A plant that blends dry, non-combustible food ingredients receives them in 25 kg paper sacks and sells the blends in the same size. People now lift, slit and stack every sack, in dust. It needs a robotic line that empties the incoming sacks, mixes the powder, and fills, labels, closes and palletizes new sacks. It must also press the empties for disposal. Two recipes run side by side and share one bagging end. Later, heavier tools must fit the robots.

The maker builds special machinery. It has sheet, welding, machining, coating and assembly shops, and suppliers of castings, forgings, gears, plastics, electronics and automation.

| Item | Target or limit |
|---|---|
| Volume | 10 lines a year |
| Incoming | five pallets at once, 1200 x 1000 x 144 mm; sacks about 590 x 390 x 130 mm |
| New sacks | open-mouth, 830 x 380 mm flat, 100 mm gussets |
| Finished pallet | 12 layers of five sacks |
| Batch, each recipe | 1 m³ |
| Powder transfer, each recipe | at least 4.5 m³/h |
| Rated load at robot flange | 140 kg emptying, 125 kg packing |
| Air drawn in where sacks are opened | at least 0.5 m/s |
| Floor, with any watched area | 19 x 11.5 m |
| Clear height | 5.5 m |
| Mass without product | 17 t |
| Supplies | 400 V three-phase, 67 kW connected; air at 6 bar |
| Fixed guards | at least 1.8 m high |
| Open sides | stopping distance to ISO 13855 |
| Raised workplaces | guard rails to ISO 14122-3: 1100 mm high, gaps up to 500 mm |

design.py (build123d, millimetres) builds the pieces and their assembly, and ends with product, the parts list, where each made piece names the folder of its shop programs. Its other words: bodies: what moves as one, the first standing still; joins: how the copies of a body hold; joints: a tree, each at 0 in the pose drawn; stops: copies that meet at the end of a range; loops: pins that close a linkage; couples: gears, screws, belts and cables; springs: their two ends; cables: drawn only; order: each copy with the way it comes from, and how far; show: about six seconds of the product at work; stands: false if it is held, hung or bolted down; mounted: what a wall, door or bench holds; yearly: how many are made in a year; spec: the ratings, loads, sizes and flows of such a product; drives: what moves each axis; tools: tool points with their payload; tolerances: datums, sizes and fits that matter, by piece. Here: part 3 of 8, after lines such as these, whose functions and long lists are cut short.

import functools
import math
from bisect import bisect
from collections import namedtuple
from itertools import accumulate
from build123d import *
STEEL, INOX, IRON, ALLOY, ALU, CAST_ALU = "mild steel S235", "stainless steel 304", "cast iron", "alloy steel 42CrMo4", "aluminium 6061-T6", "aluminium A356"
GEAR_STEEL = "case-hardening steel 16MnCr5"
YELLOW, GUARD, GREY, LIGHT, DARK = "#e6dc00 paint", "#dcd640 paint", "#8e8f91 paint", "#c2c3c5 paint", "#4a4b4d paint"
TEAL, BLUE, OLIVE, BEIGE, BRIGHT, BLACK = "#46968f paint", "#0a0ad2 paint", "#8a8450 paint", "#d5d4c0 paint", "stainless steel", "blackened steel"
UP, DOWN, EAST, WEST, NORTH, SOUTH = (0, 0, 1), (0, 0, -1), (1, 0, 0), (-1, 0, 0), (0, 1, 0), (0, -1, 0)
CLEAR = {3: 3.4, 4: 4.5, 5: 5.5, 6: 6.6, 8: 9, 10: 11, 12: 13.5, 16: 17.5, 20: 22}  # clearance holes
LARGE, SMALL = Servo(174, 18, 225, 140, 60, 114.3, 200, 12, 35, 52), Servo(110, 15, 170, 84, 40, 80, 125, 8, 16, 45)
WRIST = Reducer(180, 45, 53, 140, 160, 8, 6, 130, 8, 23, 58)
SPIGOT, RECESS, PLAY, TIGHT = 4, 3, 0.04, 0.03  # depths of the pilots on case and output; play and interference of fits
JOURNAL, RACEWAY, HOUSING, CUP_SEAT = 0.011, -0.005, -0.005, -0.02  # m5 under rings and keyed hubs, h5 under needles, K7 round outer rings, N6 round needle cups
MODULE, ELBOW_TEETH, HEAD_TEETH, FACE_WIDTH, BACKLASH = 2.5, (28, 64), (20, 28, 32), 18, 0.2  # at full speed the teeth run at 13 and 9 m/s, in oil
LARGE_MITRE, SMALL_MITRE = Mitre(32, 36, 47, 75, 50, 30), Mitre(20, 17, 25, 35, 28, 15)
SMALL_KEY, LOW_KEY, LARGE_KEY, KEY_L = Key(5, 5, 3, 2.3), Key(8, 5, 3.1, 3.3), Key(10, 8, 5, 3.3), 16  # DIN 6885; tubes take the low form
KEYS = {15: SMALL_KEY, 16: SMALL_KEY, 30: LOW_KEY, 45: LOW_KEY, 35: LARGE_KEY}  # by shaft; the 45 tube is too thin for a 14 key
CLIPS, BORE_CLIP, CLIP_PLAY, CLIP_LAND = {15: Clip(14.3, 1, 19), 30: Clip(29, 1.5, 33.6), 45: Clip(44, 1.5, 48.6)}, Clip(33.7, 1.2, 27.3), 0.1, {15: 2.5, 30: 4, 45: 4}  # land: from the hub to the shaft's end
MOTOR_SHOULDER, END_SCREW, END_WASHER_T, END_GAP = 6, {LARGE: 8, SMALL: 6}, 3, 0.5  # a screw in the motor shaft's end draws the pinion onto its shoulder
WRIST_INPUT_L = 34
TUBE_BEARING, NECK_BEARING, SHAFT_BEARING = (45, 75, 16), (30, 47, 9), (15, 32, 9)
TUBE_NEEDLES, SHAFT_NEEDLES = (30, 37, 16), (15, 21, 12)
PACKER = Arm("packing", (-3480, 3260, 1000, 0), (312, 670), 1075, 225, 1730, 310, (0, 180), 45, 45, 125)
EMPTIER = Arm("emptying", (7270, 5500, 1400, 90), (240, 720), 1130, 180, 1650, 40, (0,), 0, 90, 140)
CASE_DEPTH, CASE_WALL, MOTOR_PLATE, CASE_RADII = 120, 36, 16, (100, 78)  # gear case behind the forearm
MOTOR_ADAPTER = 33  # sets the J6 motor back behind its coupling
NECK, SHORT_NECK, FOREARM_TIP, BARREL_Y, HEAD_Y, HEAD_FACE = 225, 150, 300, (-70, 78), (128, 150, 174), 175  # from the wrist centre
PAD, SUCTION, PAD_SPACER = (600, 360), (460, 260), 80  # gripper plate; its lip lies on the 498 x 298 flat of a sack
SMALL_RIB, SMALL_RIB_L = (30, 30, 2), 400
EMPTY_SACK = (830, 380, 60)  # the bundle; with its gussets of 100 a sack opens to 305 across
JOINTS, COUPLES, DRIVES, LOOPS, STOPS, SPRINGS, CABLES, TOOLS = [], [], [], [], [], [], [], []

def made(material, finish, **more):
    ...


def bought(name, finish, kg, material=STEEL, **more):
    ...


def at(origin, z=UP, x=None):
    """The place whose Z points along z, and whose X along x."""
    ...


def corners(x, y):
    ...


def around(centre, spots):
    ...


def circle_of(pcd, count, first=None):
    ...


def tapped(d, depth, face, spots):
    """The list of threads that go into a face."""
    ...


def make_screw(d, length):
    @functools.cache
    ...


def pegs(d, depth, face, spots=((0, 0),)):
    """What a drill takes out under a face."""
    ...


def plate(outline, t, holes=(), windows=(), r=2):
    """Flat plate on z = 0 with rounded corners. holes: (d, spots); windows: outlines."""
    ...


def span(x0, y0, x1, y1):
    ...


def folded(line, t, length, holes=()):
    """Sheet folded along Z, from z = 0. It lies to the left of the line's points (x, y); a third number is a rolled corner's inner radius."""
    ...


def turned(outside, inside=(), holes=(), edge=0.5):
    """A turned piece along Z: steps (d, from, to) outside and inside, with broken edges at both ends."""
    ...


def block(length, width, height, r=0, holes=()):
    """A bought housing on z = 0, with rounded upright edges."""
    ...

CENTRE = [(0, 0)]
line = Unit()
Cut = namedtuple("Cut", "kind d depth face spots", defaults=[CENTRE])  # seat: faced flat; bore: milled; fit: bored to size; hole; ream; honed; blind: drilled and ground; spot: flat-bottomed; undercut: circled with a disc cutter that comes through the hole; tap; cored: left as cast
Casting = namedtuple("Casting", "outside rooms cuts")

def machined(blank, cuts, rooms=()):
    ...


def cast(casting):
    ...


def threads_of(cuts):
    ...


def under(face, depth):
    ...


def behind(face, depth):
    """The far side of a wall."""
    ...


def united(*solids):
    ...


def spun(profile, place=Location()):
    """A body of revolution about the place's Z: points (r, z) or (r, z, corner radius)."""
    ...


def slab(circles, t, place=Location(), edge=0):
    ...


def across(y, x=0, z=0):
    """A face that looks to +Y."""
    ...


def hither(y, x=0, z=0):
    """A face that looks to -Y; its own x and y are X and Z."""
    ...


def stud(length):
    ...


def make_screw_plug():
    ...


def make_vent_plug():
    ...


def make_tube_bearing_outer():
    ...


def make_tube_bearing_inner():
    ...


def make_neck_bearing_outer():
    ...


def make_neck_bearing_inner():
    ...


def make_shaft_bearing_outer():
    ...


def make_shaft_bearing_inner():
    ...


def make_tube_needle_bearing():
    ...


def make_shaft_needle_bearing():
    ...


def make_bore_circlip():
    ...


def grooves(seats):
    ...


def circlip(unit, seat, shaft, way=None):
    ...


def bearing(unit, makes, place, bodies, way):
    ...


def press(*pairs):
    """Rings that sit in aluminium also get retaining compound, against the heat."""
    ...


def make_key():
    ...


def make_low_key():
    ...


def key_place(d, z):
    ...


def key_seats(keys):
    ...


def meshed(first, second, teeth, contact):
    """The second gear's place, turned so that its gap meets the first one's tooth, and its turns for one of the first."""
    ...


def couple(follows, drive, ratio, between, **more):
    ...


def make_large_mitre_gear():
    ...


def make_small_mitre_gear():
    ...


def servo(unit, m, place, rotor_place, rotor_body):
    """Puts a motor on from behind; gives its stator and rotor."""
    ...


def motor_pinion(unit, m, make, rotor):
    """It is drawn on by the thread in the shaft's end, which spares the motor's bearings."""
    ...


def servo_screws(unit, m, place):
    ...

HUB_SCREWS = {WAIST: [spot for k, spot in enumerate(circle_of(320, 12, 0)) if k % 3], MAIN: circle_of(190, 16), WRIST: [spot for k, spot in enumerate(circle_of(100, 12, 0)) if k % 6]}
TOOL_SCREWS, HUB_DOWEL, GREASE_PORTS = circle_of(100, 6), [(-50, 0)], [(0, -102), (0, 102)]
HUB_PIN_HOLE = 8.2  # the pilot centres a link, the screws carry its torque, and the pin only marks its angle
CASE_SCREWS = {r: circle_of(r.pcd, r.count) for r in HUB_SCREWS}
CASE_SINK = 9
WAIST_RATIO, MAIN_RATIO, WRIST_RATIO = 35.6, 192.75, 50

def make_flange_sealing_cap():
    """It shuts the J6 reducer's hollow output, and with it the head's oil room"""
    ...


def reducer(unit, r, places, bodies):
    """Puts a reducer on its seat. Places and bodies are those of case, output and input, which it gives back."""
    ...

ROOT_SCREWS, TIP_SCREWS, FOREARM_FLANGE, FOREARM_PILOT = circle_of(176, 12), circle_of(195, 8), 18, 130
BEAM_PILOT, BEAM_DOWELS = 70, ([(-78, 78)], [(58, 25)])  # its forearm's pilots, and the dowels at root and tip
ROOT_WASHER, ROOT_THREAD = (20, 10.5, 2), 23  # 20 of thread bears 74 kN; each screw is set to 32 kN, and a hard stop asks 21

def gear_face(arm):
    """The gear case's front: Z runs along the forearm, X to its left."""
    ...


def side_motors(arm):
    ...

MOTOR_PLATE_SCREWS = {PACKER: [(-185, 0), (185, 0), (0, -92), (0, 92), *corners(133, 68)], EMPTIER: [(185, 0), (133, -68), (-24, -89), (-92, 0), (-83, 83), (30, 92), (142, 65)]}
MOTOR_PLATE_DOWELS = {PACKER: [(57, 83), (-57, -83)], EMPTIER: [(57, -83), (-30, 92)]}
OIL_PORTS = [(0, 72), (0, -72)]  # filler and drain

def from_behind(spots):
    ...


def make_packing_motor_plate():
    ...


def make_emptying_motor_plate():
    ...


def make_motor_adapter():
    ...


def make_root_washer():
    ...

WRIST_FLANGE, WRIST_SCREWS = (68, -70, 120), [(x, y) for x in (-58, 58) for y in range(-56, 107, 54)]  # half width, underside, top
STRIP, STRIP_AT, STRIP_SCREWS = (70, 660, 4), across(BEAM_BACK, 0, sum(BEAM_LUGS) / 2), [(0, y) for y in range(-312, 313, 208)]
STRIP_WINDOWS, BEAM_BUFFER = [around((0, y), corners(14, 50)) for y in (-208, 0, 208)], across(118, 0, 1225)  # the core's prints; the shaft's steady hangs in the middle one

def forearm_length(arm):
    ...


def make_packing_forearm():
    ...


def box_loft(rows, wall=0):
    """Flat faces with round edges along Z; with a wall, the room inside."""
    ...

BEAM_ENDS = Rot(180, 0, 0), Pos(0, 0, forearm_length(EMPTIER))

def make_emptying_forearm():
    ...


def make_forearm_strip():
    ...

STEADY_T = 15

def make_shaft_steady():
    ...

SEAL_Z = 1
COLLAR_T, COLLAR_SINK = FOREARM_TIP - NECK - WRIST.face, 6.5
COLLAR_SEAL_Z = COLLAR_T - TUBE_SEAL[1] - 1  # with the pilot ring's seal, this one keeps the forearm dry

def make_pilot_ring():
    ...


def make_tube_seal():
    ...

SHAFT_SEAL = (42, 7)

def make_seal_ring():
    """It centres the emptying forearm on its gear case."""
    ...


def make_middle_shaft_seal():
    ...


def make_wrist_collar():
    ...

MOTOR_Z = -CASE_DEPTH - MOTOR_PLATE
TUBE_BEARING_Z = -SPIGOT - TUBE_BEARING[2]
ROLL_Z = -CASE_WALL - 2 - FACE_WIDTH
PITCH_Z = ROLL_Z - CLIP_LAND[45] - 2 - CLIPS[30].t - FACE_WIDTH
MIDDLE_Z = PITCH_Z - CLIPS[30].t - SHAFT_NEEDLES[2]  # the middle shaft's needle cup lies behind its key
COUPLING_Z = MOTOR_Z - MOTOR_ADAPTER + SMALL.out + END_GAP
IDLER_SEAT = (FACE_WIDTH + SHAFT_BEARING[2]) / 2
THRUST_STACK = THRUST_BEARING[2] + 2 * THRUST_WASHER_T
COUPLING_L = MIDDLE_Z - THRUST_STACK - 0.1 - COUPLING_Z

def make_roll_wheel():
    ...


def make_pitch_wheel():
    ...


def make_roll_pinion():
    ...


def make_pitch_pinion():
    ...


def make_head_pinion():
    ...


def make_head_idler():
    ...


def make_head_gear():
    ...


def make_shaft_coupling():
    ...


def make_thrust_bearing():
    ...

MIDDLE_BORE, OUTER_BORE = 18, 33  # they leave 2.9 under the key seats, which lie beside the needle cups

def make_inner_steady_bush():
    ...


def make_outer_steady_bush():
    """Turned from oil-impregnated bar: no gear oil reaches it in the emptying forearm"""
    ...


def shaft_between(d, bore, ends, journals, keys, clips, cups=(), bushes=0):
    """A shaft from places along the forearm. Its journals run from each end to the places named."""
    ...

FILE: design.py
def long_shafts(arm):
    """The concentric shafts of roll (packing arm only), pitch and flange. Circlips locate the first at the elbow's ball bearing, and the second at the neck's."""
    centre, inset = arm.reach - arm.root, KEY_L / 2 + 1
    neck, tip, toe = centre - NECK_SEAT, centre - SMALL_MITRE.back - THRUST_STACK, centre - SMALL_MITRE.toe
    return [shaft_between(TUBE_BEARING[0], OUTER_BORE, (ROLL_Z - CLIP_LAND[45], centre - NECK - 2), (-SPIGOT, centre - NECK - WRIST_INPUT_L),
                          (TUBE_BEARING_Z - 3 - inset, centre - NECK - WRIST_INPUT_L / 2), [(ROLL_Z, -1), (-SPIGOT, 1)], [(TUBE_NEEDLES, ROLL_Z - CLIP_LAND[45])], 1),
            shaft_between(NECK_BEARING[0], MIDDLE_BORE, (MIDDLE_Z, tip), (PITCH_Z + FACE_WIDTH, neck - NECK_BEARING[2]), (PITCH_Z + inset, centre - LARGE_MITRE.back + inset),
                          [(PITCH_Z, -1), (PITCH_Z + FACE_WIDTH, 1), (neck - NECK_BEARING[2], -1), (neck, 1)], [(SHAFT_NEEDLES, MIDDLE_Z), (SHAFT_NEEDLES, tip - SHAFT_NEEDLES[2])], 3),
            shaft_between(SHAFT_BEARING[0], 0, (COUPLING_Z + END_GAP, toe + CLIP_LAND[15]), (COUPLING_Z + COUPLING_L, centre - SMALL_MITRE.back), (COUPLING_Z + COUPLING_L / 2, toe - inset), [(toe, 1)])]


def glue_holes(shaft):
    return [Cut("hole", 3, 8, at((shaft.d / 2 + 0.5, 0, z + 10), EAST)) for z in shaft.steadies]


def seat_mouths(shaft):
    return [at((0, 0, shaft.length), UP) if z0 else at((0, 0, 0), DOWN) for _, z0, _ in shaft.seats]


def long_shaft(shaft):
    """Each cup's seat runs into the bore in the cone of its counterbore."""
    cones = [Solid.make_cone(d / 2 - 0.2, d / 2 - 5.2, 3, Plane(behind(mouth, z1 - z0))) for (d, z0, z1), mouth in zip(shaft.seats, seat_mouths(shaft))]
    bores = [(shaft.bore, 0, shaft.length)] * bool(shaft.bore) + shaft.seats
    return machined(turned(shaft.steps, bores, key_seats(shaft.keys) + grooves(shaft.clips), 0), glue_holes(shaft), cones)


@made(ALLOY, "steel")
def make_packing_outer_shaft():
    return long_shaft(long_shafts(PACKER)[0])


@made(GEAR_STEEL, "steel")
def make_packing_middle_shaft():
    return long_shaft(long_shafts(PACKER)[1])


@made(GEAR_STEEL, "steel")
def make_packing_inner_shaft():
    return long_shaft(long_shafts(PACKER)[2])


@made(GEAR_STEEL, "steel")
def make_emptying_middle_shaft():
    return long_shaft(long_shafts(EMPTIER)[1])


@made(GEAR_STEEL, "steel")
def make_emptying_inner_shaft():
    return long_shaft(long_shafts(EMPTIER)[2])


# ---------------------------------------------------------------- wrist: the origin is its centre
NECK_FACE, PITCH_FACE, COVER_FACE, FLANGE_FACE = at((-NECK, 0, 0), WEST, SOUTH), across(BARREL_Y[1]), hither(BARREL_Y[0]), at((HEAD_FACE, 0, 0), EAST)
IDLER_X = MODULE * sum(HEAD_TEETH[:2]) / 2
NECK_SEAT, COVER_SCREWS, LAY_X, LAY_SEAT = 82, circle_of(152, 6), IDLER_X + MODULE * sum(HEAD_TEETH[1:]) / 2, 46
LAY_TOP, OIL_WAYS = HEAD_Y[1] - 4, [(0, -28), (0, 28)]  # the lay shaft's upper bearing ends here; two drilled ways join the spur gears' room to the last mitre pair's
HEAD_OUTLINE = [(0, 0, 88), (LAY_X, 0, 86)]
HEAD_ROOM, HEAD_COVER_T, HEAD_GASKET_T = [(x, y, r - 16) for x, y, r in HEAD_OUTLINE], 6, 1
HEAD_COVER_SCREWS = [(-80, 0), (LAY_X + 78, 0)] + [(x, side * y) for x, y in ((-25, 76), (LAY_X / 2, 79), (LAY_X + 25, 74)) for side in (-1, 1)]
HEAD_PORTS, WRIST_PORTS = [(-55, 0), (LAY_X + 58, 0)], [(0, 45), (0, -45)]  # oil filler and drain


def wrist_seat(face):
    return [Cut("seat", 190, 0, face), Cut("fit", WRIST.spigot, SPIGOT, face), Cut("tap", WRIST.screw, 16, face, CASE_SCREWS[WRIST])]


PITCH_CUTS = [*wrist_seat(PITCH_FACE), Cut("seat", 190, 0, COVER_FACE), Cut("fit", 128, 16, COVER_FACE), Cut("tap", 6, 13, COVER_FACE, COVER_SCREWS)]
WRIST_CASE_CUTS = [*PITCH_CUTS, *wrist_seat(NECK_FACE),
                   Cut("bore", 70, SPIGOT + 4, NECK_FACE), Cut("spot", 50, NECK - NECK_SEAT - NECK_BEARING[2], NECK_FACE), Cut("spot", 42, NECK - 60, NECK_FACE), Cut("fit", NECK_BEARING[1] + HOUSING, NECK - NECK_SEAT, NECK_FACE)]
HEAD_CUTS = [*wrist_seat(FLANGE_FACE), Cut("bore", 82, HEAD_FACE - LAY_X + 31, FLANGE_FACE), Cut("fit", WRIST.hub, RECESS, hither(HEAD_Y[0])),
             Cut("seat", 460, 0, across(HEAD_Y[2])), Cut("tap", 6, 16, across(HEAD_Y[2]), HEAD_COVER_SCREWS),
             Cut("spot", 14, 9, across(HEAD_Y[1]), HUB_SCREWS[WRIST]), Cut("hole", CLEAR[8], 22, across(HEAD_Y[1]), HUB_SCREWS[WRIST]), Cut("hole", 24, 22, across(HEAD_Y[1])),
             Cut("ream", HUB_PIN_HOLE, 10, hither(HEAD_Y[0] + RECESS), HUB_DOWEL), Cut("fit", SHAFT_BEARING[0], 14, across(HEAD_Y[1], IDLER_X)),
             Cut("spot", 28, HEAD_Y[1] - 30, across(HEAD_Y[1], LAY_X)), Cut("fit", SHAFT_BEARING[1] + HOUSING, HEAD_Y[1] - LAY_SEAT, across(HEAD_Y[1], LAY_X)),
             Cut("undercut", BORE_CLIP.groove, BORE_CLIP.t + CLIP_PLAY, across(LAY_TOP + BORE_CLIP.t + CLIP_PLAY / 2, LAY_X)), Cut("hole", 12.5, HEAD_Y[1] - 20, across(HEAD_Y[1], LAY_X), OIL_WAYS)]


def pitch_case(neck, face, cuts):
    """The barrel of the pitch axis, on a neck that ends in the face."""
    y0, y1 = BARREL_Y
    barrel = spun([(0, y0), (87, y0), (90, 0), (89, y1), (0, y1)], across(0))
    room = spun([(0, y0 - 1), (60, y0 - 1), (60, y0 + 15), (73, y0 + 15, 6), (73, y1 - 24, 6), (56, y1 - 20), (56, y1 + 1), (0, y1 + 1)], across(0))
    length = face.position.length
    return Casting(united(barrel, neck), [room, *pegs(36, length - 50, face), *pegs(LARGE_MITRE.hub + 8, 20, under(face, length - LARGE_MITRE.back - 2))], cuts)


def wrist_case_casting():
    return pitch_case(spun([(0, 0), (90, 0), (90, -26, 5), (60, -34, 14), (48, -110, 80), (48, -170), (0, -170)], NECK_FACE), NECK_FACE, WRIST_CASE_CUTS)


@made(CAST_ALU, YELLOW, threads=threads_of(WRIST_CASE_CUTS))
def make_wrist_case():
    return cast(wrist_case_casting())

SHORT_NECK_FACE = at((-SHORT_NECK, 0, 0), WEST, SOUTH)
SHORT_NECK_ROWS = [(0, *WRIST_FLANGE), (26, *WRIST_FLANGE), (42, 50, -48, 114), (135, 50, -48, 84)]
HOLDING_PADS = (190, 84, 36)  # across the flange; the vise takes them
NECK_POCKET = [(-114, 52, 8), (-88, 62, 8), (-66, 84, 6), (-114, 94, 8)]  # cored in from both sides
SHORT_CASE_CUTS = [*PITCH_CUTS, Cut("seat", 240, 0, SHORT_NECK_FACE), Cut("fit", BEAM_PILOT, SPIGOT + 0.5, SHORT_NECK_FACE), Cut("tap", 8, 16, SHORT_NECK_FACE, WRIST_SCREWS), Cut("ream", 8, 10, SHORT_NECK_FACE, BEAM_DOWELS[1]),
                   Cut("spot", 50, SHORT_NECK - NECK_SEAT - NECK_BEARING[2], SHORT_NECK_FACE), Cut("spot", 42, SHORT_NECK - 60, SHORT_NECK_FACE), Cut("fit", NECK_BEARING[1] + HOUSING, SHORT_NECK - NECK_SEAT, SHORT_NECK_FACE)]
BEARING_SLEEVE = ([(49.8, NECK_SEAT + NECK_BEARING[2], SHORT_NECK - SPIGOT), (BEAM_PILOT - PLAY, SHORT_NECK - SPIGOT, SHORT_NECK + SPIGOT - 0.1)],
                  [(SHAFT_SEAL[0], NECK_SEAT + NECK_BEARING[2], SHORT_NECK + SPIGOT - 0.1)])


def short_case_casting():
    neck = at((-SHORT_NECK, 0, 0), EAST) * united(box_loft(SHORT_NECK_ROWS), block(*HOLDING_PADS, 6))
    return pitch_case(machined(neck, [], [slab(NECK_POCKET, 70, hither(y), 5) for y in (-10, 80)]), SHORT_NECK_FACE, SHORT_CASE_CUTS)


@made(CAST_ALU, YELLOW, threads=threads_of(SHORT_CASE_CUTS))
def make_emptying_wrist_case():
    return cast(short_case_casting())


@made(STEEL, BLACK)
def make_bearing_sleeve():
    """It centres the wrist on the forearm, keeps the neck's bearing in and carries the seal."""
    return turned(*BEARING_SLEEVE)


def head_casting():
    y0, y1, y2 = HEAD_Y
    cheek = slab(HEAD_OUTLINE, y2 - y0, across(y0))
    snout = spun([(0, 0), (90, 0), (90, -24, 4), (56, -30, 10), (49, -79, 16), (0, -79)], FLANGE_FACE)
    column = slab([(x, z, 18) for x, z in corners(18, 24)], y0 + 5, across(0, LAY_X - 1))
    room = slab(HEAD_ROOM, y2 - y1 + 1, across(y1))
    return Casting(united(cheek, snout, column), [room, *pegs(22, y1, across(y1, LAY_X))], HEAD_CUTS)


@made(CAST_ALU, YELLOW, threads=threads_of(HEAD_CUTS))
def make_wrist_head():
    return cast(head_casting())


HEAD_COVER_CUTS = [Cut(kind, d, HEAD_COVER_T, Pos(0, 0, HEAD_COVER_T), spots) for kind, d, spots in (("hole", CLEAR[6], HEAD_COVER_SCREWS), ("tap", 8, HEAD_PORTS))]


@made(STEEL, YELLOW, threads=threads_of(HEAD_COVER_CUTS))
def make_head_cover():
    return machined(slab(HEAD_OUTLINE, HEAD_COVER_T), HEAD_COVER_CUTS)


# The head, the wrist case and the gear case at the elbow are filled with gear oil. Their other faces close metal to metal, on anaerobic flange sealant.
@made("rubber NBR", "black rubber")
def make_head_gasket():
    return machined(slab(HEAD_OUTLINE, HEAD_GASKET_T), HEAD_COVER_CUTS[:1], [slab(HEAD_ROOM, HEAD_GASKET_T)])


COVER_SEAT, GEAR_Y = 24, HEAD_Y[1] + 2
WRIST_COVER = [(48, -COVER_SEAT, -6), (128 - PLAY, -6, 0), (174, 0, 10), (56, 10, 20)], [(SHAFT_BEARING[1] + HOUSING, -COVER_SEAT, SHAFT_BEARING[2] - COVER_SEAT), (27, SHAFT_BEARING[2] - COVER_SEAT, 12 - COVER_SEAT)]
WRIST_COVER_CUTS = [Cut("hole", CLEAR[6], 10, Pos(0, 0, 10), COVER_SCREWS), Cut("tap", 8, 19, Pos(0, 0, 10), WRIST_PORTS)]
Stub = namedtuple("Stub", "outside inside keys clips")
# Each gear lies between a shoulder and a circlip, or two circlips; so does each reducer's input. The mitres' thrust goes into the shoulders.
SHOULDER_D, SLEEVE_END, STUB_SEAT, TOE_END, GEAR_END = 54, 121, HEAD_FACE - LAY_X, SMALL_MITRE.toe - CLIP_LAND[15], GEAR_Y + FACE_WIDTH + CLIP_LAND[15]
TOE_KEY, GEAR_KEY = (15, (SMALL_MITRE.toe + SMALL_MITRE.back) / 2), (15, GEAR_Y + FACE_WIDTH / 2)
TOE_CLIP, GEAR_CLIPS = (15, SMALL_MITRE.toe, -1), [(15, GEAR_Y, -1), (15, GEAR_Y + FACE_WIDTH, 1)]
PITCH_SLEEVE = Stub([(30 + JOURNAL, LARGE_MITRE.toe - CLIP_LAND[30], LARGE_MITRE.back), (SHOULDER_D, LARGE_MITRE.back, BARREL_Y[1]), (45 + JOURNAL, BARREL_Y[1], SLEEVE_END)],
                    [(17, LARGE_MITRE.toe - CLIP_LAND[30], SLEEVE_END - SHAFT_NEEDLES[2]), (SHAFT_NEEDLES[1] + CUP_SEAT, SLEEVE_END - SHAFT_NEEDLES[2], SLEEVE_END)],
                    [(30, 58), (45, BARREL_Y[1] + WRIST_INPUT_L / 2)], [(30, LARGE_MITRE.toe, -1), (45, BARREL_Y[1] + WRIST_INPUT_L, 1)])
CROSS_SHAFT = Stub([(15 + JOURNAL, BARREL_Y[0] + COVER_SEAT - SHAFT_BEARING[2], -SMALL_MITRE.toe), (15 + RACEWAY, -SMALL_MITRE.toe, GEAR_Y), (15 + JOURNAL, GEAR_Y, GEAR_END)], [],
                   [(15, -TOE_KEY[1]), GEAR_KEY], [(15, -SMALL_MITRE.toe, 1), *GEAR_CLIPS])
LAY_SHAFT = Stub([(15 + JOURNAL, TOE_END, LAY_SEAT + SHAFT_BEARING[2]), (19, LAY_SEAT + SHAFT_BEARING[2], LAY_TOP - SHAFT_BEARING[2]), (15 + JOURNAL, LAY_TOP - SHAFT_BEARING[2], GEAR_END)], [], [TOE_KEY, GEAR_KEY], [TOE_CLIP, *GEAR_CLIPS])
FLANGE_STUB = Stub([(15 + JOURNAL, TOE_END, SMALL_MITRE.back), (SHOULDER_D, SMALL_MITRE.back, STUB_SEAT), (45 + JOURNAL, STUB_SEAT, STUB_SEAT + WRIST_INPUT_L + CLIP_LAND[45])], [],
                   [TOE_KEY, (45, STUB_SEAT + WRIST_INPUT_L / 2)], [TOE_CLIP, (45, STUB_SEAT + WRIST_INPUT_L, 1)])
IDLER_Z = GEAR_Y - HEAD_Y[1] + FACE_WIDTH - IDLER_SEAT
IDLER_PIN = [(15 + TIGHT, -13, 0), (19, 0, IDLER_Z), (15 + JOURNAL, IDLER_Z, IDLER_Z + SHAFT_BEARING[2])], []
# Spacers, faced to fit, set each mitre gear off its bearing; the sleeve under the J4 reducer backs the neck bearing against the teeth's thrust.
SMALL_SPACER = [(20, SMALL_MITRE.back, LAY_SEAT)], [(15.1, SMALL_MITRE.back, LAY_SEAT)]
LARGE_SPACER = [(36, LARGE_MITRE.back, NECK_SEAT - CLIPS[30].t)], [(30.1, LARGE_MITRE.back, NECK_SEAT - CLIPS[30].t)]
NECK_SLEEVE = [(49.8, NECK_SEAT + NECK_BEARING[2], NECK - SPIGOT - 3.5), (68, NECK - SPIGOT - 3.5, NECK - SPIGOT + 0.5)], [(42, NECK_SEAT + NECK_BEARING[2], NECK - SPIGOT + 0.5)]


@made(ALLOY, "steel")
def make_idler_pin():
    return turned(*IDLER_PIN)


@made(STEEL, "steel")
def make_small_mitre_spacer():
    return turned(*SMALL_SPACER)


@made(STEEL, "steel")
def make_large_mitre_spacer():
    return turned(*LARGE_SPACER)


@made(ALU, "aluminium")
def make_neck_sleeve():
    return turned(*NECK_SLEEVE)


@made(ALU, YELLOW, threads=threads_of(WRIST_COVER_CUTS))
def make_wrist_cover():
    return machined(turned(*WRIST_COVER), WRIST_COVER_CUTS)


def stub(shaft):
    return turned(shaft.outside, shaft.inside, key_seats(shaft.keys) + grooves(shaft.clips))


@made(ALLOY, "steel")
def make_pitch_sleeve():
    return stub(PITCH_SLEEVE)


@made(GEAR_STEEL, "steel")
def make_cross_shaft():
    return stub(CROSS_SHAFT)


@made(ALLOY, "steel")
def make_lay_shaft():
    return stub(LAY_SHAFT)


@made(ALLOY, "steel")
def make_flange_stub():
    return stub(FLANGE_STUB)


def key(unit, seat, shaft, way=EAST):
    return unit.put({SMALL_KEY: make_key, LOW_KEY: make_low_key}[KEYS[seat[0]]], key_place(*seat), shaft, way, "press", 120)


def head_spur(unit, make, shaft):
    """Keys a gear on a shaft's end in the head, between two circlips."""
    circlip(unit, GEAR_CLIPS[0], shaft, UP)
    key(unit, GEAR_KEY, shaft, [(6, 0, 0), (0, 0, 100)])
    gear = unit.put(make, Pos(0, 0, GEAR_Y), shaft, how="press")
    circlip(unit, GEAR_CLIPS[1], shaft)
    return gear


def case_screws(unit, face):
    unit.screws(WRIST.screw, 50, face * Pos(0, 0, WRIST.width - CASE_SINK), CASE_SCREWS[WRIST])


def drive(joint, by, rated, peak, speed, **more):
    DRIVES.append({"joint": joint, "by": by, "rated": rated, "peak": peak, "speed": speed, "brake": True, **more})


WRIST_AXES = {PACKER: ("J4", "J5", "J6"), EMPTIER: (None, "J4", "J5")}  # roll, pitch, flange


def spindle_bodies(arm):
    return [f"{arm.name} {word}" for word in ("outer shaft", "middle shaft", f"{WRIST_AXES[arm][2]} rotor")]


def pitch_and_flange(arm, wrist):
    """The wrist's last two axes, built on the bench round their long shafts. Gives the head's unit and the copies of case, shafts and tool flange."""
    named = lambda word: f"{arm.name} {word}"
    make_case, make_middle, make_inner = {PACKER: (make_wrist_case, make_packing_middle_shaft, make_packing_inner_shaft),
                                          EMPTIER: (make_emptying_wrist_case, make_emptying_middle_shaft, make_emptying_inner_shaft)}[arm]
    shafts, spindles, centre, far = long_shafts(arm), spindle_bodies(arm), arm.reach - arm.root, arm.reach + 200
    small, (_, pitch, turn) = (make_shaft_bearing_outer, make_shaft_bearing_inner), WRIST_AXES[arm]
    housing = wrist.put(make_case)
    along = [wrist.moved(at((shaft.start - centre, 0, 0), EAST, SOUTH), spindle) for shaft, spindle in zip(shafts, spindles)]
    inward = at((0, 0, 0), WEST, SOUTH)
    outer, inner = bearing(wrist, (make_neck_bearing_outer, make_neck_bearing_inner), inward * Pos(0, 0, NECK_SEAT), (wrist.body, spindles[1]), WEST)
    part = along[1].aside()
    middle = part.put(make_middle, on=inner, how="press")
    circlip(part, shafts[1].clips[2], middle, UP)
    wrist.take(part, WEST, far)
    circlip(along[1], shafts[1].clips[3], middle, [(0, 0, 60), (200, 0, 0)])
    press((outer, housing))
    along[1].put(make_shaft_needle_bearing, Pos(0, 0, shafts[1].length - SHAFT_NEEDLES[2]), middle, [(0, 0, 30), (200, 0, 0)], "press")
    if arm is PACKER:
        wrist.moved(inward).put(make_neck_sleeve, travel=far)
    else:
        part = wrist.aside(inward)
        part.put(make_middle_shaft_seal, Pos(0, 0, SHORT_NECK - SHAFT_SEAL[1]), part.put(make_bearing_sleeve), how="press")
        wrist.take(part, WEST, far)
    for z in shafts[1].steadies:
        along[1].put(make_inner_steady_bush, Pos(0, 0, z), middle, DOWN, "glue", far)
    along[1].put(make_shaft_needle_bearing, Location(), middle, DOWN, "press")
    wrist.moved(inward, spindles[1]).put(make_large_mitre_spacer, way=[(0, 0, -60), (200, 0, 0)])
    key(along[1], shafts[1].keys[1], middle, [(6, 0, 0), (0, 0, 45), (200, 0, 0)])
    pitch_pinion = wrist.moved(inward, spindles[1]).put(make_large_mitre_gear, on=middle, way=[(0, 0, -45), (200, 0, 0)], how="press")
    rod = along[2].put(make_inner, way=DOWN, travel=far)
    wrist.moved(inward, spindles[2]).put(make_thrust_bearing, Pos(0, 0, SMALL_MITRE.back), way=[(0, 0, -32), (200, 0, 0)])
    key(along[2], shafts[2].keys[1], rod)
    rod_gear = wrist.moved(inward, spindles[2]).put(make_small_mitre_gear, on=rod, way=[(0, 0, -25), (200, 0, 0)], how="press")
    circlip(along[2], shafts[2].clips[0], rod, [(0, 0, 10), (200, 0, 0)])

    place, ratio = meshed(inward, across(0), [LARGE_MITRE.teeth] * 2, (-1, 1, 0))
    side = wrist.aside()
    _, output, sleeve_in = reducer(side, WRIST, (PITCH_FACE, PITCH_FACE * Rot(0, 0, arm.wrist_pose), place * Pos(0, 0, BARREL_Y[1])), (wrist.body, named("head"), named("pitch sleeve")))
    part = side.aside(place, named("pitch sleeve"))
    sleeve = part.put(make_pitch_sleeve, on=sleeve_in, how="press")
    part.put(make_shaft_needle_bearing, Pos(0, 0, PITCH_SLEEVE.inside[1][1]), sleeve, how="press")
    for seat in PITCH_SLEEVE.keys:
        key(part, seat, sleeve)
    pitch_gear = part.put(make_large_mitre_gear, on=sleeve, way=DOWN, how="press")
    circlip(part, PITCH_SLEEVE.clips[0], sleeve)
    side.take(part, SOUTH)
    circlip(side.moved(place, part.body), PITCH_SLEEVE.clips[1], sleeve)
    wrist.take(side, NORTH)
    case_screws(wrist, PITCH_FACE)
    part.hinge(part.body, wrist.body, part.body)
    couple(part.body, named(pitch), -WRIST_RATIO, [sleeve_in, output], unit=True)
    wrist.moved(inward).hinge(spindles[1], wrist.body, spindles[1])
    couple(spindles[1], part.body, ratio, [pitch_pinion, pitch_gear])

    place, cross_ratio = meshed(inward, hither(0), [SMALL_MITRE.teeth] * 2, (-1, -1, 0))
    cross_place = place * Rot(180, 0, 0)
    cross = wrist.aside(cross_place, named("cross shaft"))
    cross_shaft = cross.put(make_cross_shaft)
    circlip(cross, CROSS_SHAFT.clips[0], cross_shaft, DOWN)
    key(cross, CROSS_SHAFT.keys[0], cross_shaft)
    cross_mitre = cross.put(make_small_mitre_gear, Rot(180, 0, 0), cross_shaft, DOWN, "press")
    cross.put(make_small_mitre_spacer, Rot(180, 0, 0), way=DOWN)
    wrist.take(cross, SOUTH)
    lid = wrist.aside(COVER_FACE)
    cover = lid.put(make_wrist_cover)
    outer, inner = bearing(lid, small, Pos(0, 0, -COVER_SEAT), (wrist.body, cross.body), DOWN)
    press((outer, cover), (inner, cross_shaft))
    wrist.take(lid, SOUTH)
    wrist.screws(6, 20, under(COVER_FACE, -10), COVER_SCREWS)
    wrist.screw_in([make_screw_plug] * 2, under(COVER_FACE, -10), WRIST_PORTS)

    pose = Rot(0, arm.wrist_pose, 0)
    head = wrist.moved(pose, named("head"))
    head.dowels(8, 16, across(HEAD_Y[0] + RECESS), HUB_DOWEL, output)
    casting = head.put(make_wrist_head, way=NORTH)
    head.screws(8, 30, across(HEAD_Y[1] - 9), HUB_SCREWS[WRIST])
    idler_place, idler_ratio = meshed(pose.inverse() * cross_place, across(0, IDLER_X), HEAD_TEETH[:2], (IDLER_X / 2, 0, 0))
    lay_place, lay_ratio = meshed(idler_place, across(0, LAY_X), HEAD_TEETH[1:], ((IDLER_X + LAY_X) / 2, 0, 0))
    lay = head.aside(lay_place, named("lay shaft"))
    lay_shaft = lay.put(make_lay_shaft)
    for z, way in ((LAY_SEAT, DOWN), (LAY_TOP - SHAFT_BEARING[2], UP)):
        outer, inner = bearing(lay, small, Pos(0, 0, z), (head.body, lay.body), way)
        press((outer, casting), (inner, lay_shaft))
    lay.put(make_small_mitre_spacer, way=DOWN)
    key(lay, TOE_KEY, lay_shaft)
    head.take(lay, NORTH)
    head.moved(lay_place).put(make_bore_circlip, Pos(0, 0, LAY_TOP), casting, how="snap")
    end = head.moved(lay_place, lay.body)
    lay_gear = head_spur(end, make_head_gear, lay_shaft)
    way_in = [(0, 0, -22), tuple(Plane(lay_place).to_local_coords(Vector(LAY_X + 200, 0, 0)))]
    lay_mitre = end.put(make_small_mitre_gear, on=lay_shaft, way=way_in, how="press")
    circlip(end, TOE_CLIP, lay_shaft, way_in)
    idler, turned_over = head.aside(idler_place, named("idler")), Pos(0, 0, GEAR_Y + FACE_WIDTH) * Rot(180, 0, 0)
    idler_gear = idler.put(make_head_idler, turned_over)
    outer, inner = bearing(idler, small, Pos(0, 0, HEAD_Y[1] + IDLER_Z), (idler.body, head.body), UP)
    press((outer, idler_gear))
    idler.moved(body=head.body).put(make_idler_pin, Pos(0, 0, HEAD_Y[1]), [inner, casting], DOWN, "press")
    head.take(idler, NORTH)
    cross_gear = head_spur(wrist.moved(cross_place, cross.body), make_head_pinion, cross_shaft)
    rim = across(HEAD_Y[2] + 0.8 * HEAD_GASKET_T)  # the screws squeeze the gasket by a fifth
    head.put(make_head_gasket, across(HEAD_Y[2]), way=NORTH)
    head.put(make_head_cover, rim, way=NORTH)
    head.screws(6, 20, under(rim, -HEAD_COVER_T), HEAD_COVER_SCREWS)
    head.screw_in((make_vent_plug, make_screw_plug), under(rim, -HEAD_COVER_T), HEAD_PORTS)

    place, stub_ratio = meshed(lay_place, at((LAY_X, 0, 0), EAST), [SMALL_MITRE.teeth] * 2, (LAY_X + 1, 1, 0))
    front = head.aside()
    _, flange, stub_in = reducer(front, WRIST, (FLANGE_FACE, FLANGE_FACE, place * Pos(0, 0, HEAD_FACE - LAY_X)), (head.body, named("tool"), named("flange stub")))
    part = front.aside(place, named("flange stub"))
    shaft = part.put(make_flange_stub, on=stub_in, how="press")
    for seat in FLANGE_STUB.keys:
        key(part, seat, shaft)
    stub_mitre = part.put(make_small_mitre_gear, on=shaft, way=DOWN, how="press")
    circlip(part, TOE_CLIP, shaft)
    front.take(part, WEST)
    circlip(front.moved(place, part.body), FLANGE_STUB.clips[1], shaft)
    front.moved(FLANGE_FACE, named("tool")).put(make_flange_sealing_cap, Pos(0, 0, WRIST_INPUT_L + 5), flange, how="press")
    head.take(front, EAST)
    case_screws(head, FLANGE_FACE)
    part.hinge(part.body, head.body, part.body)
    lay.hinge(lay.body, head.body, lay.body)
    idler.hinge(idler.body, head.body, idler.body, (0, 0, GEAR_Y + FACE_WIDTH / 2))
    cross.hinge(cross.body, head.body, cross.body)
    couple(part.body, named(turn), -WRIST_RATIO, [stub_in, flange], unit=True)
    couple(lay.body, part.body, stub_ratio, [lay_mitre, stub_mitre])
    couple(idler.body, lay.body, 1 / lay_ratio, [idler_gear, lay_gear])
    couple(cross.body, idler.body, 1 / idler_ratio, [cross_gear, idler_gear])
    couple(spindles[2], cross.body, cross_ratio, [rod_gear, cross_mitre])
    return head, housing, middle, rod, flange


def rolling_forearm(elbow, wrist, case):
    """The packing arm's round forearm, with the roll reducer at its tip. Gives the outer shaft."""
    arm = PACKER
    shafts, spindles, centre, far = long_shafts(arm), spindle_bodies(arm), arm.reach - arm.root, arm.reach + 200
    outer, tube_ring = bearing(elbow.moved(gear_face(arm)), (make_tube_bearing_outer, make_tube_bearing_inner), Pos(0, 0, TUBE_BEARING_Z), (elbow.body, spindles[0]), UP)
    press((outer, case))
    along = wrist.moved(at((shafts[0].start - centre, 0, 0), EAST, SOUTH), spindles[0])
    roll = wrist.aside()
    roll_case, roll_out, roll_in = reducer(roll, WRIST, [NECK_FACE] * 3, (wrist.body, elbow.body, spindles[0]))
    wrist.take(roll, WEST, far)
    case_screws(wrist, NECK_FACE)
    part = along.aside()
    tube = part.put(make_packing_outer_shaft, on=[roll_in, tube_ring], how="press")
    part.put(make_outer_steady_bush, Pos(0, 0, shafts[0].steadies[0]), tube, DOWN, "glue", far)
    part.put(make_tube_needle_bearing, on=tube, way=DOWN, how="press")
    key(part, shafts[0].keys[1], tube)
    wrist.take(part, WEST, far)
    part.hinge(spindles[0], elbow.body, spindles[0])
    couple(spindles[0], "packing J4", WRIST_RATIO + 1, [roll_in, roll_case], unit=True)
    wrist.moved(body=elbow.body).dowels(8, 16, under(NECK_FACE, -WRIST.face), HUB_DOWEL, roll_out)
    collar = wrist.moved(at((-FOREARM_TIP, 0, 0), EAST), elbow.body)
    part = collar.aside()
    part.put(make_tube_seal, Pos(0, 0, COLLAR_SEAL_Z), part.put(make_wrist_collar), how="press")
    collar.take(part, DOWN, far)
    collar.screws(8, 30, behind(Location(), -COLLAR_SINK), HUB_SCREWS[WRIST])
    root = wrist.moved(at((-centre, 0, 0), EAST), elbow.body)
    root.put(make_packing_forearm, way=DOWN, travel=far)
    root.flange_screws(8, 30, behind(Location(), FOREARM_FLANGE - forearm_length(arm)), TIP_SCREWS)
    part = root.aside()
    part.put(make_tube_seal, Pos(0, 0, SEAL_Z), part.put(make_pilot_ring), how="press")
    root.take(part, DOWN)
    circlip(along, shafts[0].clips[1], tube, DOWN)
    wrist.hinge("packing J4", elbow.body, wrist.body, axis=EAST, range=[-400, 400])
    return tube


def fixed_forearm(elbow, wrist, case, housing):
    """The emptying arm's box forearm is screwed straight to the wrist's case."""
    gears, root, far = elbow.moved(gear_face(EMPTIER)), wrist.moved(at((EMPTIER.root - EMPTIER.reach, 0, 0), EAST)), EMPTIER.reach + 200
    gears.put(make_tube_needle_bearing, Pos(0, 0, -TUBE_NEEDLES[2] - SPIGOT - 0.5), case, how="press")
    part = gears.aside()
    part.put(make_middle_shaft_seal, Pos(0, 0, -SHAFT_SEAL[1] / 2), part.put(make_seal_ring, on=case, how="glue"), how="press")
    gears.take(part)
    gears.dowels(8, 16, Location(), BEAM_DOWELS[0], case)
    wrist.dowels(8, 16, SHORT_NECK_FACE, BEAM_DOWELS[1], housing)
    beam, lid = root.aside(), root.aside()
    beam.moved(BEAM_BUFFER).put(make_rubber_buffer, on=beam.put(make_emptying_forearm), how="glue")
    steady = lid.put(make_shaft_steady, Pos(0, 0, STRIP_AT.position.Z - STEADY_T / 2), lid.put(make_forearm_strip, STRIP_AT), SOUTH)
    lid.put(make_outer_steady_bush, Pos(0, 0, STRIP_AT.position.Z - 10), steady, how="glue")
    beam.take(lid, NORTH)
    beam.screws(6, 20, under(STRIP_AT, -STRIP[2]), STRIP_SCREWS)
    root.take(beam, DOWN, far)
    root.screws(8, 30, behind(BEAM_ENDS[1], FOREARM_FLANGE), from_behind(WRIST_SCREWS))


def forearm_and_wrist(arm, elbow, case):
    """All that stands on an elbow case. Gives the tool's unit and the places of the wrist motors."""
    named = lambda word: f"{arm.name} {word}"
    shafts, spindles, far, (roll, pitch, turn) = long_shafts(arm), spindle_bodies(arm), arm.reach + 200, WRIST_AXES[arm]
    gears = elbow.moved(gear_face(arm))
    for spot in side_motors(arm):
        gears.put(make_tube_needle_bearing, Pos(*spot, 0.5 - CASE_WALL), case, DOWN, "press", 200)
    wrist = elbow.aside(Pos(arm.reach, 0, arm.offset), named("wrist") if roll else None)
    head, housing, middle, rod, flange = pitch_and_flange(arm, wrist)
    stages = [(1, middle, make_pitch_wheel, make_pitch_pinion, PITCH_Z)]
    if roll:
        stages.insert(0, (0, rolling_forearm(elbow, wrist, case), make_roll_wheel, make_roll_pinion, ROLL_Z))
    else:
        fixed_forearm(elbow, wrist, case, housing)
    elbow.take(wrist, EAST, far)
    for x, y in ROOT_SCREWS:
        way = [(0, 0, 41), (2 * x, 2 * y, 0 if roll else 150)]
        gears.put(make_root_washer, Pos(x, y, FOREARM_FLANGE), way=way)
        gears.put(make_screw(10, 40), Pos(x, y, FOREARM_FLANGE + ROOT_WASHER[2]), way=way)

    # The wheels go on from behind, then the plate. The coupling and each motor's pinion pass its pilot bores.
    keyed, wheels = Rot(0, 0, 180), []
    ends = [gears.moved(keyed * Pos(0, 0, shaft.start), spindle) for shaft, spindle in zip(shafts, spindles)]
    for k, copy, make, _, z in stages:
        shaft, end = shafts[k], ends[k]
        if copy == middle:
            circlip(end, shaft.clips[1], copy, DOWN)
        key(end, shaft.keys[0], copy, [(6, 0, 0), (0, 0, -200)])
        wheels.append(end.put(make, Pos(0, 0, z - shaft.start), copy, DOWN, "press", 200))
        circlip(end, shaft.clips[0], copy)
    gears.moved(body=spindles[2]).put(make_thrust_bearing, Pos(0, 0, COUPLING_Z + COUPLING_L), way=DOWN, travel=200)
    key(ends[2], shafts[2].keys[0], rod, [(6, 0, 0), (0, 0, -200)])
    gears.dowels(8, 16, behind(Location(), CASE_DEPTH), from_behind(MOTOR_PLATE_DOWELS[arm]), case)
    gears.put({PACKER: make_packing_motor_plate, EMPTIER: make_emptying_motor_plate}[arm], Pos(0, 0, MOTOR_Z), way=[(0, 0, -12), (0, 400, 0)])
    gears.screws(6, 30, behind(Location(), -MOTOR_Z), from_behind(MOTOR_PLATE_SCREWS[arm]))
    gears.screw_in((make_vent_plug, make_screw_plug), behind(Location(), -MOTOR_Z), from_behind(OIL_PORTS))
    ends[2].put(make_shaft_coupling, Pos(0, 0, COUPLING_Z - shafts[2].start), rod, DOWN, "press", 200)
    plugs = (0, -90, -90) if arm is PACKER else (0, 180)
    places = [Pos(*spot, MOTOR_Z - back) * Rot(0, 0, plug) for spot, back, plug in zip(side_motors(arm) + CENTRE, [0] * len(stages) + [MOTOR_ADAPTER], plugs)]
    for place, wheel, (k, _, _, make, _) in zip(places, wheels, stages):
        axis, spindle, sense = WRIST_AXES[arm][k], spindles[k], (1, -1)[k]
        rotor_place, ratio = meshed(keyed, place, ELBOW_TEETH[::-1], place.position / 2)
        rear = gears.aside()
        motor = servo(rear, SMALL, place, rotor_place, named(f"{axis} rotor"))
        pinion = motor_pinion(rear.moved(rotor_place, named(f"{axis} rotor")), SMALL, make, motor[1])
        gears.take(rear, DOWN)
        servo_screws(gears, SMALL, place)
        couple(named(f"{axis} rotor"), spindle, ratio * sense, [pinion, wheel])
        drive(named(axis), motor, 710, 1500, 180 if roll else 135, **({"with": named(roll)} if roll and axis == pitch else {}))  # 8 Nm x 64 / 28 x 50 x 0.8
    gears.moved(behind(Location(), -MOTOR_Z)).put(make_motor_adapter)
    motor = servo(gears, SMALL, places[-1], Pos(places[-1].position) * keyed, spindles[2])
    gears.screws(SMALL.screw, 60, behind(places[-1], SMALL.lip), circle_of(SMALL.pcd, 4))
    drive(named(turn), motor, 450, 900, 260, **{"with": named(pitch)})  # 8 Nm x 32 / 20 x 50 x 0.7

    tool = head.moved(FLANGE_FACE * Pos(0, 0, WRIST.face), named("tool"))
    # The wrist's motors also turn with the wrist axes before them; each couple has one drive
    # The palletiser's controller keeps its flange within 10 of level: its pitch follows the forearm.
    wrist.hinge(named(pitch), wrist.body, head.body, axis=NORTH, range=[-125 - arm.wrist_pose, 125 - arm.wrist_pose] if roll else [-110, 30])
    tool.hinge(named(turn), head.body, tool.body, range=[-400, 400])
    TOOLS.append({"on": flange, "at": tool.point(), "payload_kg": arm.payload})
    gripper(arm, tool, flange)
    return tool, [gear_face(arm) * place for place in places]


# ---------------------------------------------------------------- suction gripper: Z runs out from the tool flange
SPACER_SCREWS, PAD_SCREWS, EJECTOR_SCREWS = circle_of(126, 4), corners(115, 215) + corners(115, 72), [(-38, -38), (-38, 38), (14, -38), (14, 38)]
PAD_PLATE, PAD_FRAME, PAD_FILTER, PAD_SCREEN, PAD_LIP, EJECTOR_AT = 10, 50, 40, 3, 20, (0, -160)
PAD_FACE = PAD_PLATE + PAD_FRAME + PAD_SCREEN + PAD_LIP
SPACER = [(63 - PLAY, -5, 0), (148, 0, PAD_SPACER)], [(40, -5, PAD_SPACER)]
SPACER_GRIP = 15
SPACER_CUTS = [Cut("spot", 14, PAD_SPACER - SPACER_GRIP, Pos(0, 0, PAD_SPACER), TOOL_SCREWS), Cut("hole", CLEAR[8], PAD_SPACER, Pos(0, 0, PAD_SPACER), TOOL_SCREWS), Cut("tap", 10, 24, Pos(0, 0, PAD_SPACER), SPACER_SCREWS)]
SPACER_PIN = [Cut("ream", HUB_PIN_HOLE, 10, Rot(180, 0, 0), HUB_DOWEL)]
FRAME_OUTLINE, FRAME_WINDOW = [[(x, y, r) for x, y in corners(SUCTION[1] / 2 - r - inset, SUCTION[0] / 2 - r - inset)] for r, inset in ((12, 0), (30, 30))]
FRAME_CUTS = [Cut("tap", 8, 23, Pos(0, 0, PAD_FRAME), PAD_SCREWS)]
EJECTOR_FACE, EJECTOR_FOOT, EJECTOR_BARREL, EJECTOR_AXIS = at((*EJECTOR_AT, 0), DOWN, SOUTH), (100, 100, 10), (56, 290), across(115, 62, 56)
PAD_HOLES = [(CLEAR[10], SPACER_SCREWS), (CLEAR[8], PAD_SCREWS), (40, [EJECTOR_AT]), (6, [(y, EJECTOR_AT[1] - x) for x, y in EJECTOR_SCREWS])]
PAD_THREADS = tapped(6, PAD_PLATE, EJECTOR_FACE, EJECTOR_SCREWS)
# The packing arm's tool also has three cups that hold one side of a sack's mouth, and a jaw that shuts the mouth against them
MOUTH_Y, JAW_X, JAW_T, JAW_BAR, JAW_OPEN, JAW_DRIVE = 270, 225, 10, 25, 180, (70, 100, 66)
MOUTH_CUPS, CUP_L = [(x, MOUTH_Y) for x in (-110, 0, 110)], PAD_FACE - PAD_PLATE
JAW_DRIVE_AT, JAW_DRIVE_SCREWS, JAW_SCREWS = (JAW_X, MOUTH_Y - 70), corners(26, 38), circle_of(32, 4)
JAW_AXIS = across(JAW_DRIVE[1] / 2, 0, JAW_DRIVE[2] / 2)


@made(ALU, DARK, threads=threads_of(SPACER_CUTS))
def make_gripper_spacer():
    return machined(turned(*SPACER), SPACER_CUTS + SPACER_PIN)

# The emptying tool, seen from above its plate. Needles from under the side housings, and a clamp at the end, keep the sack once it is slit and the vacuum is lost.
TOOL_TOP, WING = Rot(0, 180, 0), (135, 238, 220, 240)  # half widths of the plate's middle and wings, and half lengths of wings and middle
SIDE_HOUSING, SIDE_HOUSING_L, HOUSING_T = [(150, 45), (150, 82), (222, 82), (245, 52), (245, -62)], 460, 2
NEEDLE_BODY = [(160, 0), (236, 0), (236, 54), (214, SIDE_HOUSING[1][1]), (160, SIDE_HOUSING[1][1])]  # it fills its housing to the ends
NEEDLE_LINE, NEEDLE_STROKE, NEEDLE_BAR, NEEDLE_L, NEEDLES = Pos(185, 0) * Rot(0, 20, 0), 50, (20, 300, 12), 140, [(0, y) for y in range(-125, 126, 50)]
NEEDLE_FLOOR, NEEDLE_SLOT = 10, span(175, -135, 191, 135)
NEEDLE_SCREWS, HOUSING_SCREWS = around((198, 0), corners(24, 172)), [(182, -172), (182, 172)]
NEEDLE_CUTS = [Cut("tap", 6, 12, Rot(180, 0, 0), NEEDLE_SCREWS), Cut("tap", 6, 20, Pos(0, 0, SIDE_HOUSING[1][1]), HOUSING_SCREWS)]
CLAMP_Y, JAW_TABLE, CLAMP_OPEN, CLAMP_BAR = -140, 15, 22, (-169, -155)  # the bar, from the clamp's axis
CLAMP_SEAT = Pos(0, CLAMP_Y) * Rot(0, 0, 90)
PUMP_AT = (45, 145)  # its ejector


@made(ALU, DARK, threads=tapped(6, PAD_PLATE, TOOL_TOP, around(PUMP_AT, EJECTOR_SCREWS)))
def make_gripper_plate():
    x0, x1, y0, y1 = WING
    side, flipped = [(x0, -y1), (x0, -y0), (x1, -y0), (x1, y0), (x0, y0), (x0, y1)], lambda spots: [(-x, y) for x, y in spots]
    holes = [*PAD_HOLES[:2], (40, flipped([PUMP_AT])), (6, flipped(around(PUMP_AT, EJECTOR_SCREWS))), (CLEAR[6], [(y, x + CLAMP_Y) for x, y in JAW_DRIVE_SCREWS] + NEEDLE_SCREWS + flipped(NEEDLE_SCREWS))]
    return plate(side + flipped(side)[::-1], PAD_PLATE, holes, [NEEDLE_SLOT, flipped(NEEDLE_SLOT)[::-1]], 6)


NEEDLE_GRIPPER = "pneumatic needle gripper, six needles, cylinder of 50 stroke, 6 bar, 480 N, with 24 V valve and end switches"


@bought(NEEDLE_GRIPPER, "aluminium", 2.4, ALU, threads=threads_of(NEEDLE_CUTS))
def make_needle_gripper():
    width, length, t = NEEDLE_BAR
    room = under(NEEDLE_LINE, -NEEDLE_FLOOR) * block(width + 0.1, length + 0.1, t + NEEDLE_STROKE)
    return machined(hither(SIDE_HOUSING_L / 2) * plate(NEEDLE_BODY, SIDE_HOUSING_L), NEEDLE_CUTS, [room, *pegs(4.2, 20, under(NEEDLE_LINE, -NEEDLE_FLOOR - 1), NEEDLES)])


@bought(NEEDLE_GRIPPER, BRIGHT, 0.5, INOX)
def make_needle_bar():
    needles = [spun([(0, 0), (2, 0), (2, 12 - NEEDLE_L), (0.3, -NEEDLE_L), (0, -NEEDLE_L)], Pos(*spot)) for spot in NEEDLES]
    return united(block(*NEEDLE_BAR), *needles)


@made(STEEL, "#66676a paint")
def make_side_housing():
    holes = pegs(CLEAR[6], HOUSING_T, across(SIDE_HOUSING[1][1] + HOUSING_T, 0, SIDE_HOUSING_L / 2), HOUSING_SCREWS)
    return folded(SIDE_HOUSING, HOUSING_T, SIDE_HOUSING_L, holes)


JAW_ACTUATOR = "pneumatic rotary actuator with a table at each end, 6 bar, 10 Nm, 190 degrees, with 24 V valve and end switches"
CLAMP_HALF = JAW_DRIVE[1] / 2 + JAW_TABLE
CLAMP_FACES = Pos(0, 0, CLAMP_HALF), behind(Location(), CLAMP_HALF)


@bought(JAW_ACTUATOR, GREY, 1.3, ALU, threads=tapped(6, 12, Rot(180, 0, 0), JAW_DRIVE_SCREWS))
def make_jaw_actuator():
    return block(*JAW_DRIVE, 4, pegs(6, 12, Rot(180, 0, 0), JAW_DRIVE_SCREWS) + pegs(30.1, JAW_DRIVE[1], JAW_AXIS))


@bought(JAW_ACTUATOR, "steel", 0.9, threads=[thread for face in CLAMP_FACES for thread in tapped(6, 10, face, JAW_SCREWS)])
def make_jaw_actuator_table():
    inner = JAW_DRIVE[1] / 2 + 0.1
    return turned([(50, -CLAMP_HALF, -inner), (30, -inner, inner), (50, inner, CLAMP_HALF)], holes=[hole for face in CLAMP_FACES for hole in pegs(6, 10, face, JAW_SCREWS)])


@made(INOX, DARK)
def make_clamp_arm():
    """It bows over the plate's end and down to the sack."""
    (x, y), half, bow = CLAMP_BAR, 15, 110
    with BuildPart() as arm:
        with BuildSketch() as sketch:
            Polygon((0, -half), (0, half), (x - half, half), (x - half, y), (x + half, y), (x + half, -half), align=None)
            for side in (-1, 1):
                fillet(sketch.vertices().sort_by_distance((x - side * half, side * half))[0], bow + side * half)
            Circle(26)
            with Locations(CLAMP_BAR):
                RectangleRounded(52, 52, 12)
                RectangleRounded(SMALL_RIB[0] + 0.2, SMALL_RIB[1] + 0.2, 3, mode=Mode.SUBTRACT)
            with Locations(*JAW_SCREWS):
                Circle(CLEAR[6] / 2, mode=Mode.SUBTRACT)
        extrude(amount=JAW_T)
    return arm.part


@bought("in-line multistage vacuum ejector with two circuits, 6 bar, with 24 V valves, vacuum switches and silencer", "black plastic", 1.4, "PA6-GF30")
def make_vacuum_ejector():
    foot = block(*EJECTOR_FOOT, 6, pegs(CLEAR[6], EJECTOR_FOOT[2], Pos(0, 0, EJECTOR_FOOT[2]), EJECTOR_SCREWS))
    d, length = EJECTOR_BARREL
    barrel = EJECTOR_AXIS * turned([(d - 16, -length, -220), (d, -220, -70), (d - 14, -70, -50), (d, -50, 0)], edge=4)
    return machined(united(foot, Pos(22, 0) * block(96, 52, 76, 6), barrel), [Cut("bore", 40, 40, Rot(180, 0, 0))])


@made(ALU, DARK, threads=PAD_THREADS + tapped(8, PAD_PLATE, Pos(0, 0, PAD_PLATE), MOUTH_CUPS))
def make_bagging_plate():
    outline, ear = corners(PAD[1] / 2, PAD[0] / 2), span(PAD[1] / 2, JAW_DRIVE_AT[1] - 55, JAW_X + 40, JAW_DRIVE_AT[1] + 55)
    return plate(outline[:2] + ear + outline[2:], PAD_PLATE, PAD_HOLES + [(8, MOUTH_CUPS), (CLEAR[6], around(JAW_DRIVE_AT, JAW_DRIVE_SCREWS))], r=12)


@bought("bellows suction cup 50 on a hollow M8 stem, with check valve", "black rubber", 0.06, ALU, threads=stud(10))
def make_mouth_cup():
    return turned([(8, -10, 0), (16, 0, CUP_L - 22), (36, CUP_L - 22, CUP_L - 8), (50, CUP_L - 8, CUP_L)], [(4, -10, CUP_L - 6), (44, CUP_L - 6, CUP_L)])


@made(ALU, DARK)
def make_mouth_jaw():
    face, tip, hub = CUP_L - JAW_DRIVE[2] / 2, -JAW_X - EMPTY_SACK[1] / 2, JAW_BAR
    return plate([(-hub, hub), (-hub, -face), (tip, -face), (tip, -face - JAW_BAR), (hub, -face - JAW_BAR), (hub, hub)], JAW_T, [(CLEAR[6], JAW_SCREWS)], r=8)


@made(ALU, DARK, threads=threads_of(FRAME_CUTS))
def make_suction_frame():
    return machined(slab(FRAME_OUTLINE, PAD_FRAME), FRAME_CUTS, [slab(FRAME_WINDOW, PAD_FRAME)])


@made(ALU, "aluminium")
def make_suction_screen():
    """It keeps a limp sack out of the chamber."""
    return plate(corners(SUCTION[1] / 2, SUCTION[0] / 2), PAD_SCREEN, windows=[around((x, y), corners(40, 5)) for x in (-47, 47) for y in range(-180, 181, 30)], r=3)


@bought("washable filter mat 400 x 200 x 40", "white plastic", 0.1, "foam")
def make_suction_filter():
    return united(slab(FRAME_WINDOW, PAD_FILTER))


@made("foam", "black rubber")
def make_suction_lip():
    return machined(slab(FRAME_OUTLINE, PAD_LIP), [], [slab(FRAME_WINDOW, PAD_LIP)])


def mouth_gear(pad):
    pad.put(make_bagging_plate)
    pad.screw_in([make_mouth_cup] * 3, Pos(0, 0, PAD_PLATE), MOUTH_CUPS)
    seat = Pos(*JAW_DRIVE_AT, PAD_PLATE)
    jaw = pad.moved(seat * JAW_AXIS, "mouth jaw")
    actuator = [pad.add(make_jaw_actuator, seat), jaw.add(make_jaw_actuator_table, Pos(0, 0, -JAW_DRIVE[1] / 2))]
    pad.step(actuator)
    pad.screws(6, 20, behind(seat, PAD_PLATE), JAW_DRIVE_SCREWS)
    jaw.put(make_mouth_jaw, Pos(0, 0, JAW_TABLE))
    jaw.screws(6, 20, Pos(0, 0, JAW_TABLE + JAW_T), JAW_SCREWS)
    jaw.hinge(jaw.body, pad.body, jaw.body, range=[0, JAW_OPEN])
    DRIVES.append({"joint": jaw.body, "by": actuator, "rated": 10, "peak": 10, "speed": 360, "brake": False})
    x, y = EJECTOR_AT[0] + 26, EJECTOR_AT[1] + 15
    feed = [((x, y, -30), EAST), ((95, y + 90, -20), NORTH), ((95, 130, -20), NORTH)]
    for spot in MOUTH_CUPS:
        lead(pad, 6, *feed, ((spot[0], spot[1] - 30, -40), NORTH), ((*spot, 0), UP))
    lead(pad, 6, ((x, y - 30, -30), EAST), ((JAW_X, 0, -10), NORTH), ((JAW_X, JAW_DRIVE_AT[1] - JAW_DRIVE[1] / 2, 62), NORTH))


def air_slide(unit, name, parts, way, stroke, newtons, speed):
    """The stroke of an air cylinder, between its own end stops; parts: its fixed and its moving copy."""
    JOINTS.append({"name": name, "type": "slide", "on": unit.body, "moves": name, "at": unit.point(), "axis": unit.way(way), "range": [0, stroke]})
    STOPS.extend({"joint": name, "at": end, "between": parts} for end in (0, stroke))
    DRIVES.append({"joint": name, "by": parts, "rated": newtons, "peak": newtons, "speed": speed, "brake": False})


def sack_gear(pad):
    pad.put(make_gripper_plate)
    top = pad.moved(TOOL_TOP)
    for number, turn in ((1, 0), (2, 180)):
        side, name = top.moved(Rot(0, 0, turn)), f"needles {number}"
        bar = side.moved(under(NEEDLE_LINE, -NEEDLE_FLOOR - NEEDLE_STROKE))
        parts = [side.add(make_needle_gripper), bar.add(make_needle_bar, body=name)]
        bar.step(parts)
        side.screws(6, 20, behind(Location(), PAD_PLATE), NEEDLE_SCREWS)
        air_slide(bar, name, parts, DOWN, NEEDLE_STROKE, 480, 300)
        side.put(make_side_housing, hither(SIDE_HOUSING_L / 2))
        side.screws(6, 20, Pos(0, 0, SIDE_HOUSING[1][1] + HOUSING_T), HOUSING_SCREWS)
    clamp = top.moved(at((0, CLAMP_Y, JAW_DRIVE[2] / 2), EAST), "sack clamp")
    actuator = [top.add(make_jaw_actuator, CLAMP_SEAT), clamp.add(make_jaw_actuator_table)]
    top.step(actuator)
    top.screws(6, 20, behind(CLAMP_SEAT, PAD_PLATE), JAW_DRIVE_SCREWS)
    yoke = clamp.aside()
    bar = yoke.put(make_small_rib_tube, Pos(*CLAMP_BAR, -SMALL_RIB_L / 2))
    for z, way in ((-CLAMP_HALF - JAW_T, DOWN), (CLAMP_HALF, UP)):
        yoke.put(make_clamp_arm, Pos(0, 0, z), bar, way)
    top.take(yoke, SOUTH)
    for face in CLAMP_FACES:
        clamp.screws(6, 20, under(face, -JAW_T), JAW_SCREWS)
    clamp.hinge(clamp.body, pad.body, clamp.body, axis=DOWN, range=[0, CLAMP_OPEN])
    DRIVES.append({"joint": clamp.body, "by": actuator, "rated": 10, "peak": 10, "speed": 180, "brake": False})
    x, y = PUMP_AT
    lead(top, 6, ((x + 70, y, 30), EAST), ((NEEDLE_BODY[0][0], y, 30), EAST))
    lead(top, 6, ((x - 26, y, 30), WEST), ((-NEEDLE_BODY[0][0], y, 30), WEST))
    lead(top, 6, ((x - 26, y, 50), WEST), ((-100, 20, 50), SOUTH), ((-30, CLAMP_Y + JAW_DRIVE[0] / 2, 50), (1, -2, 0)))
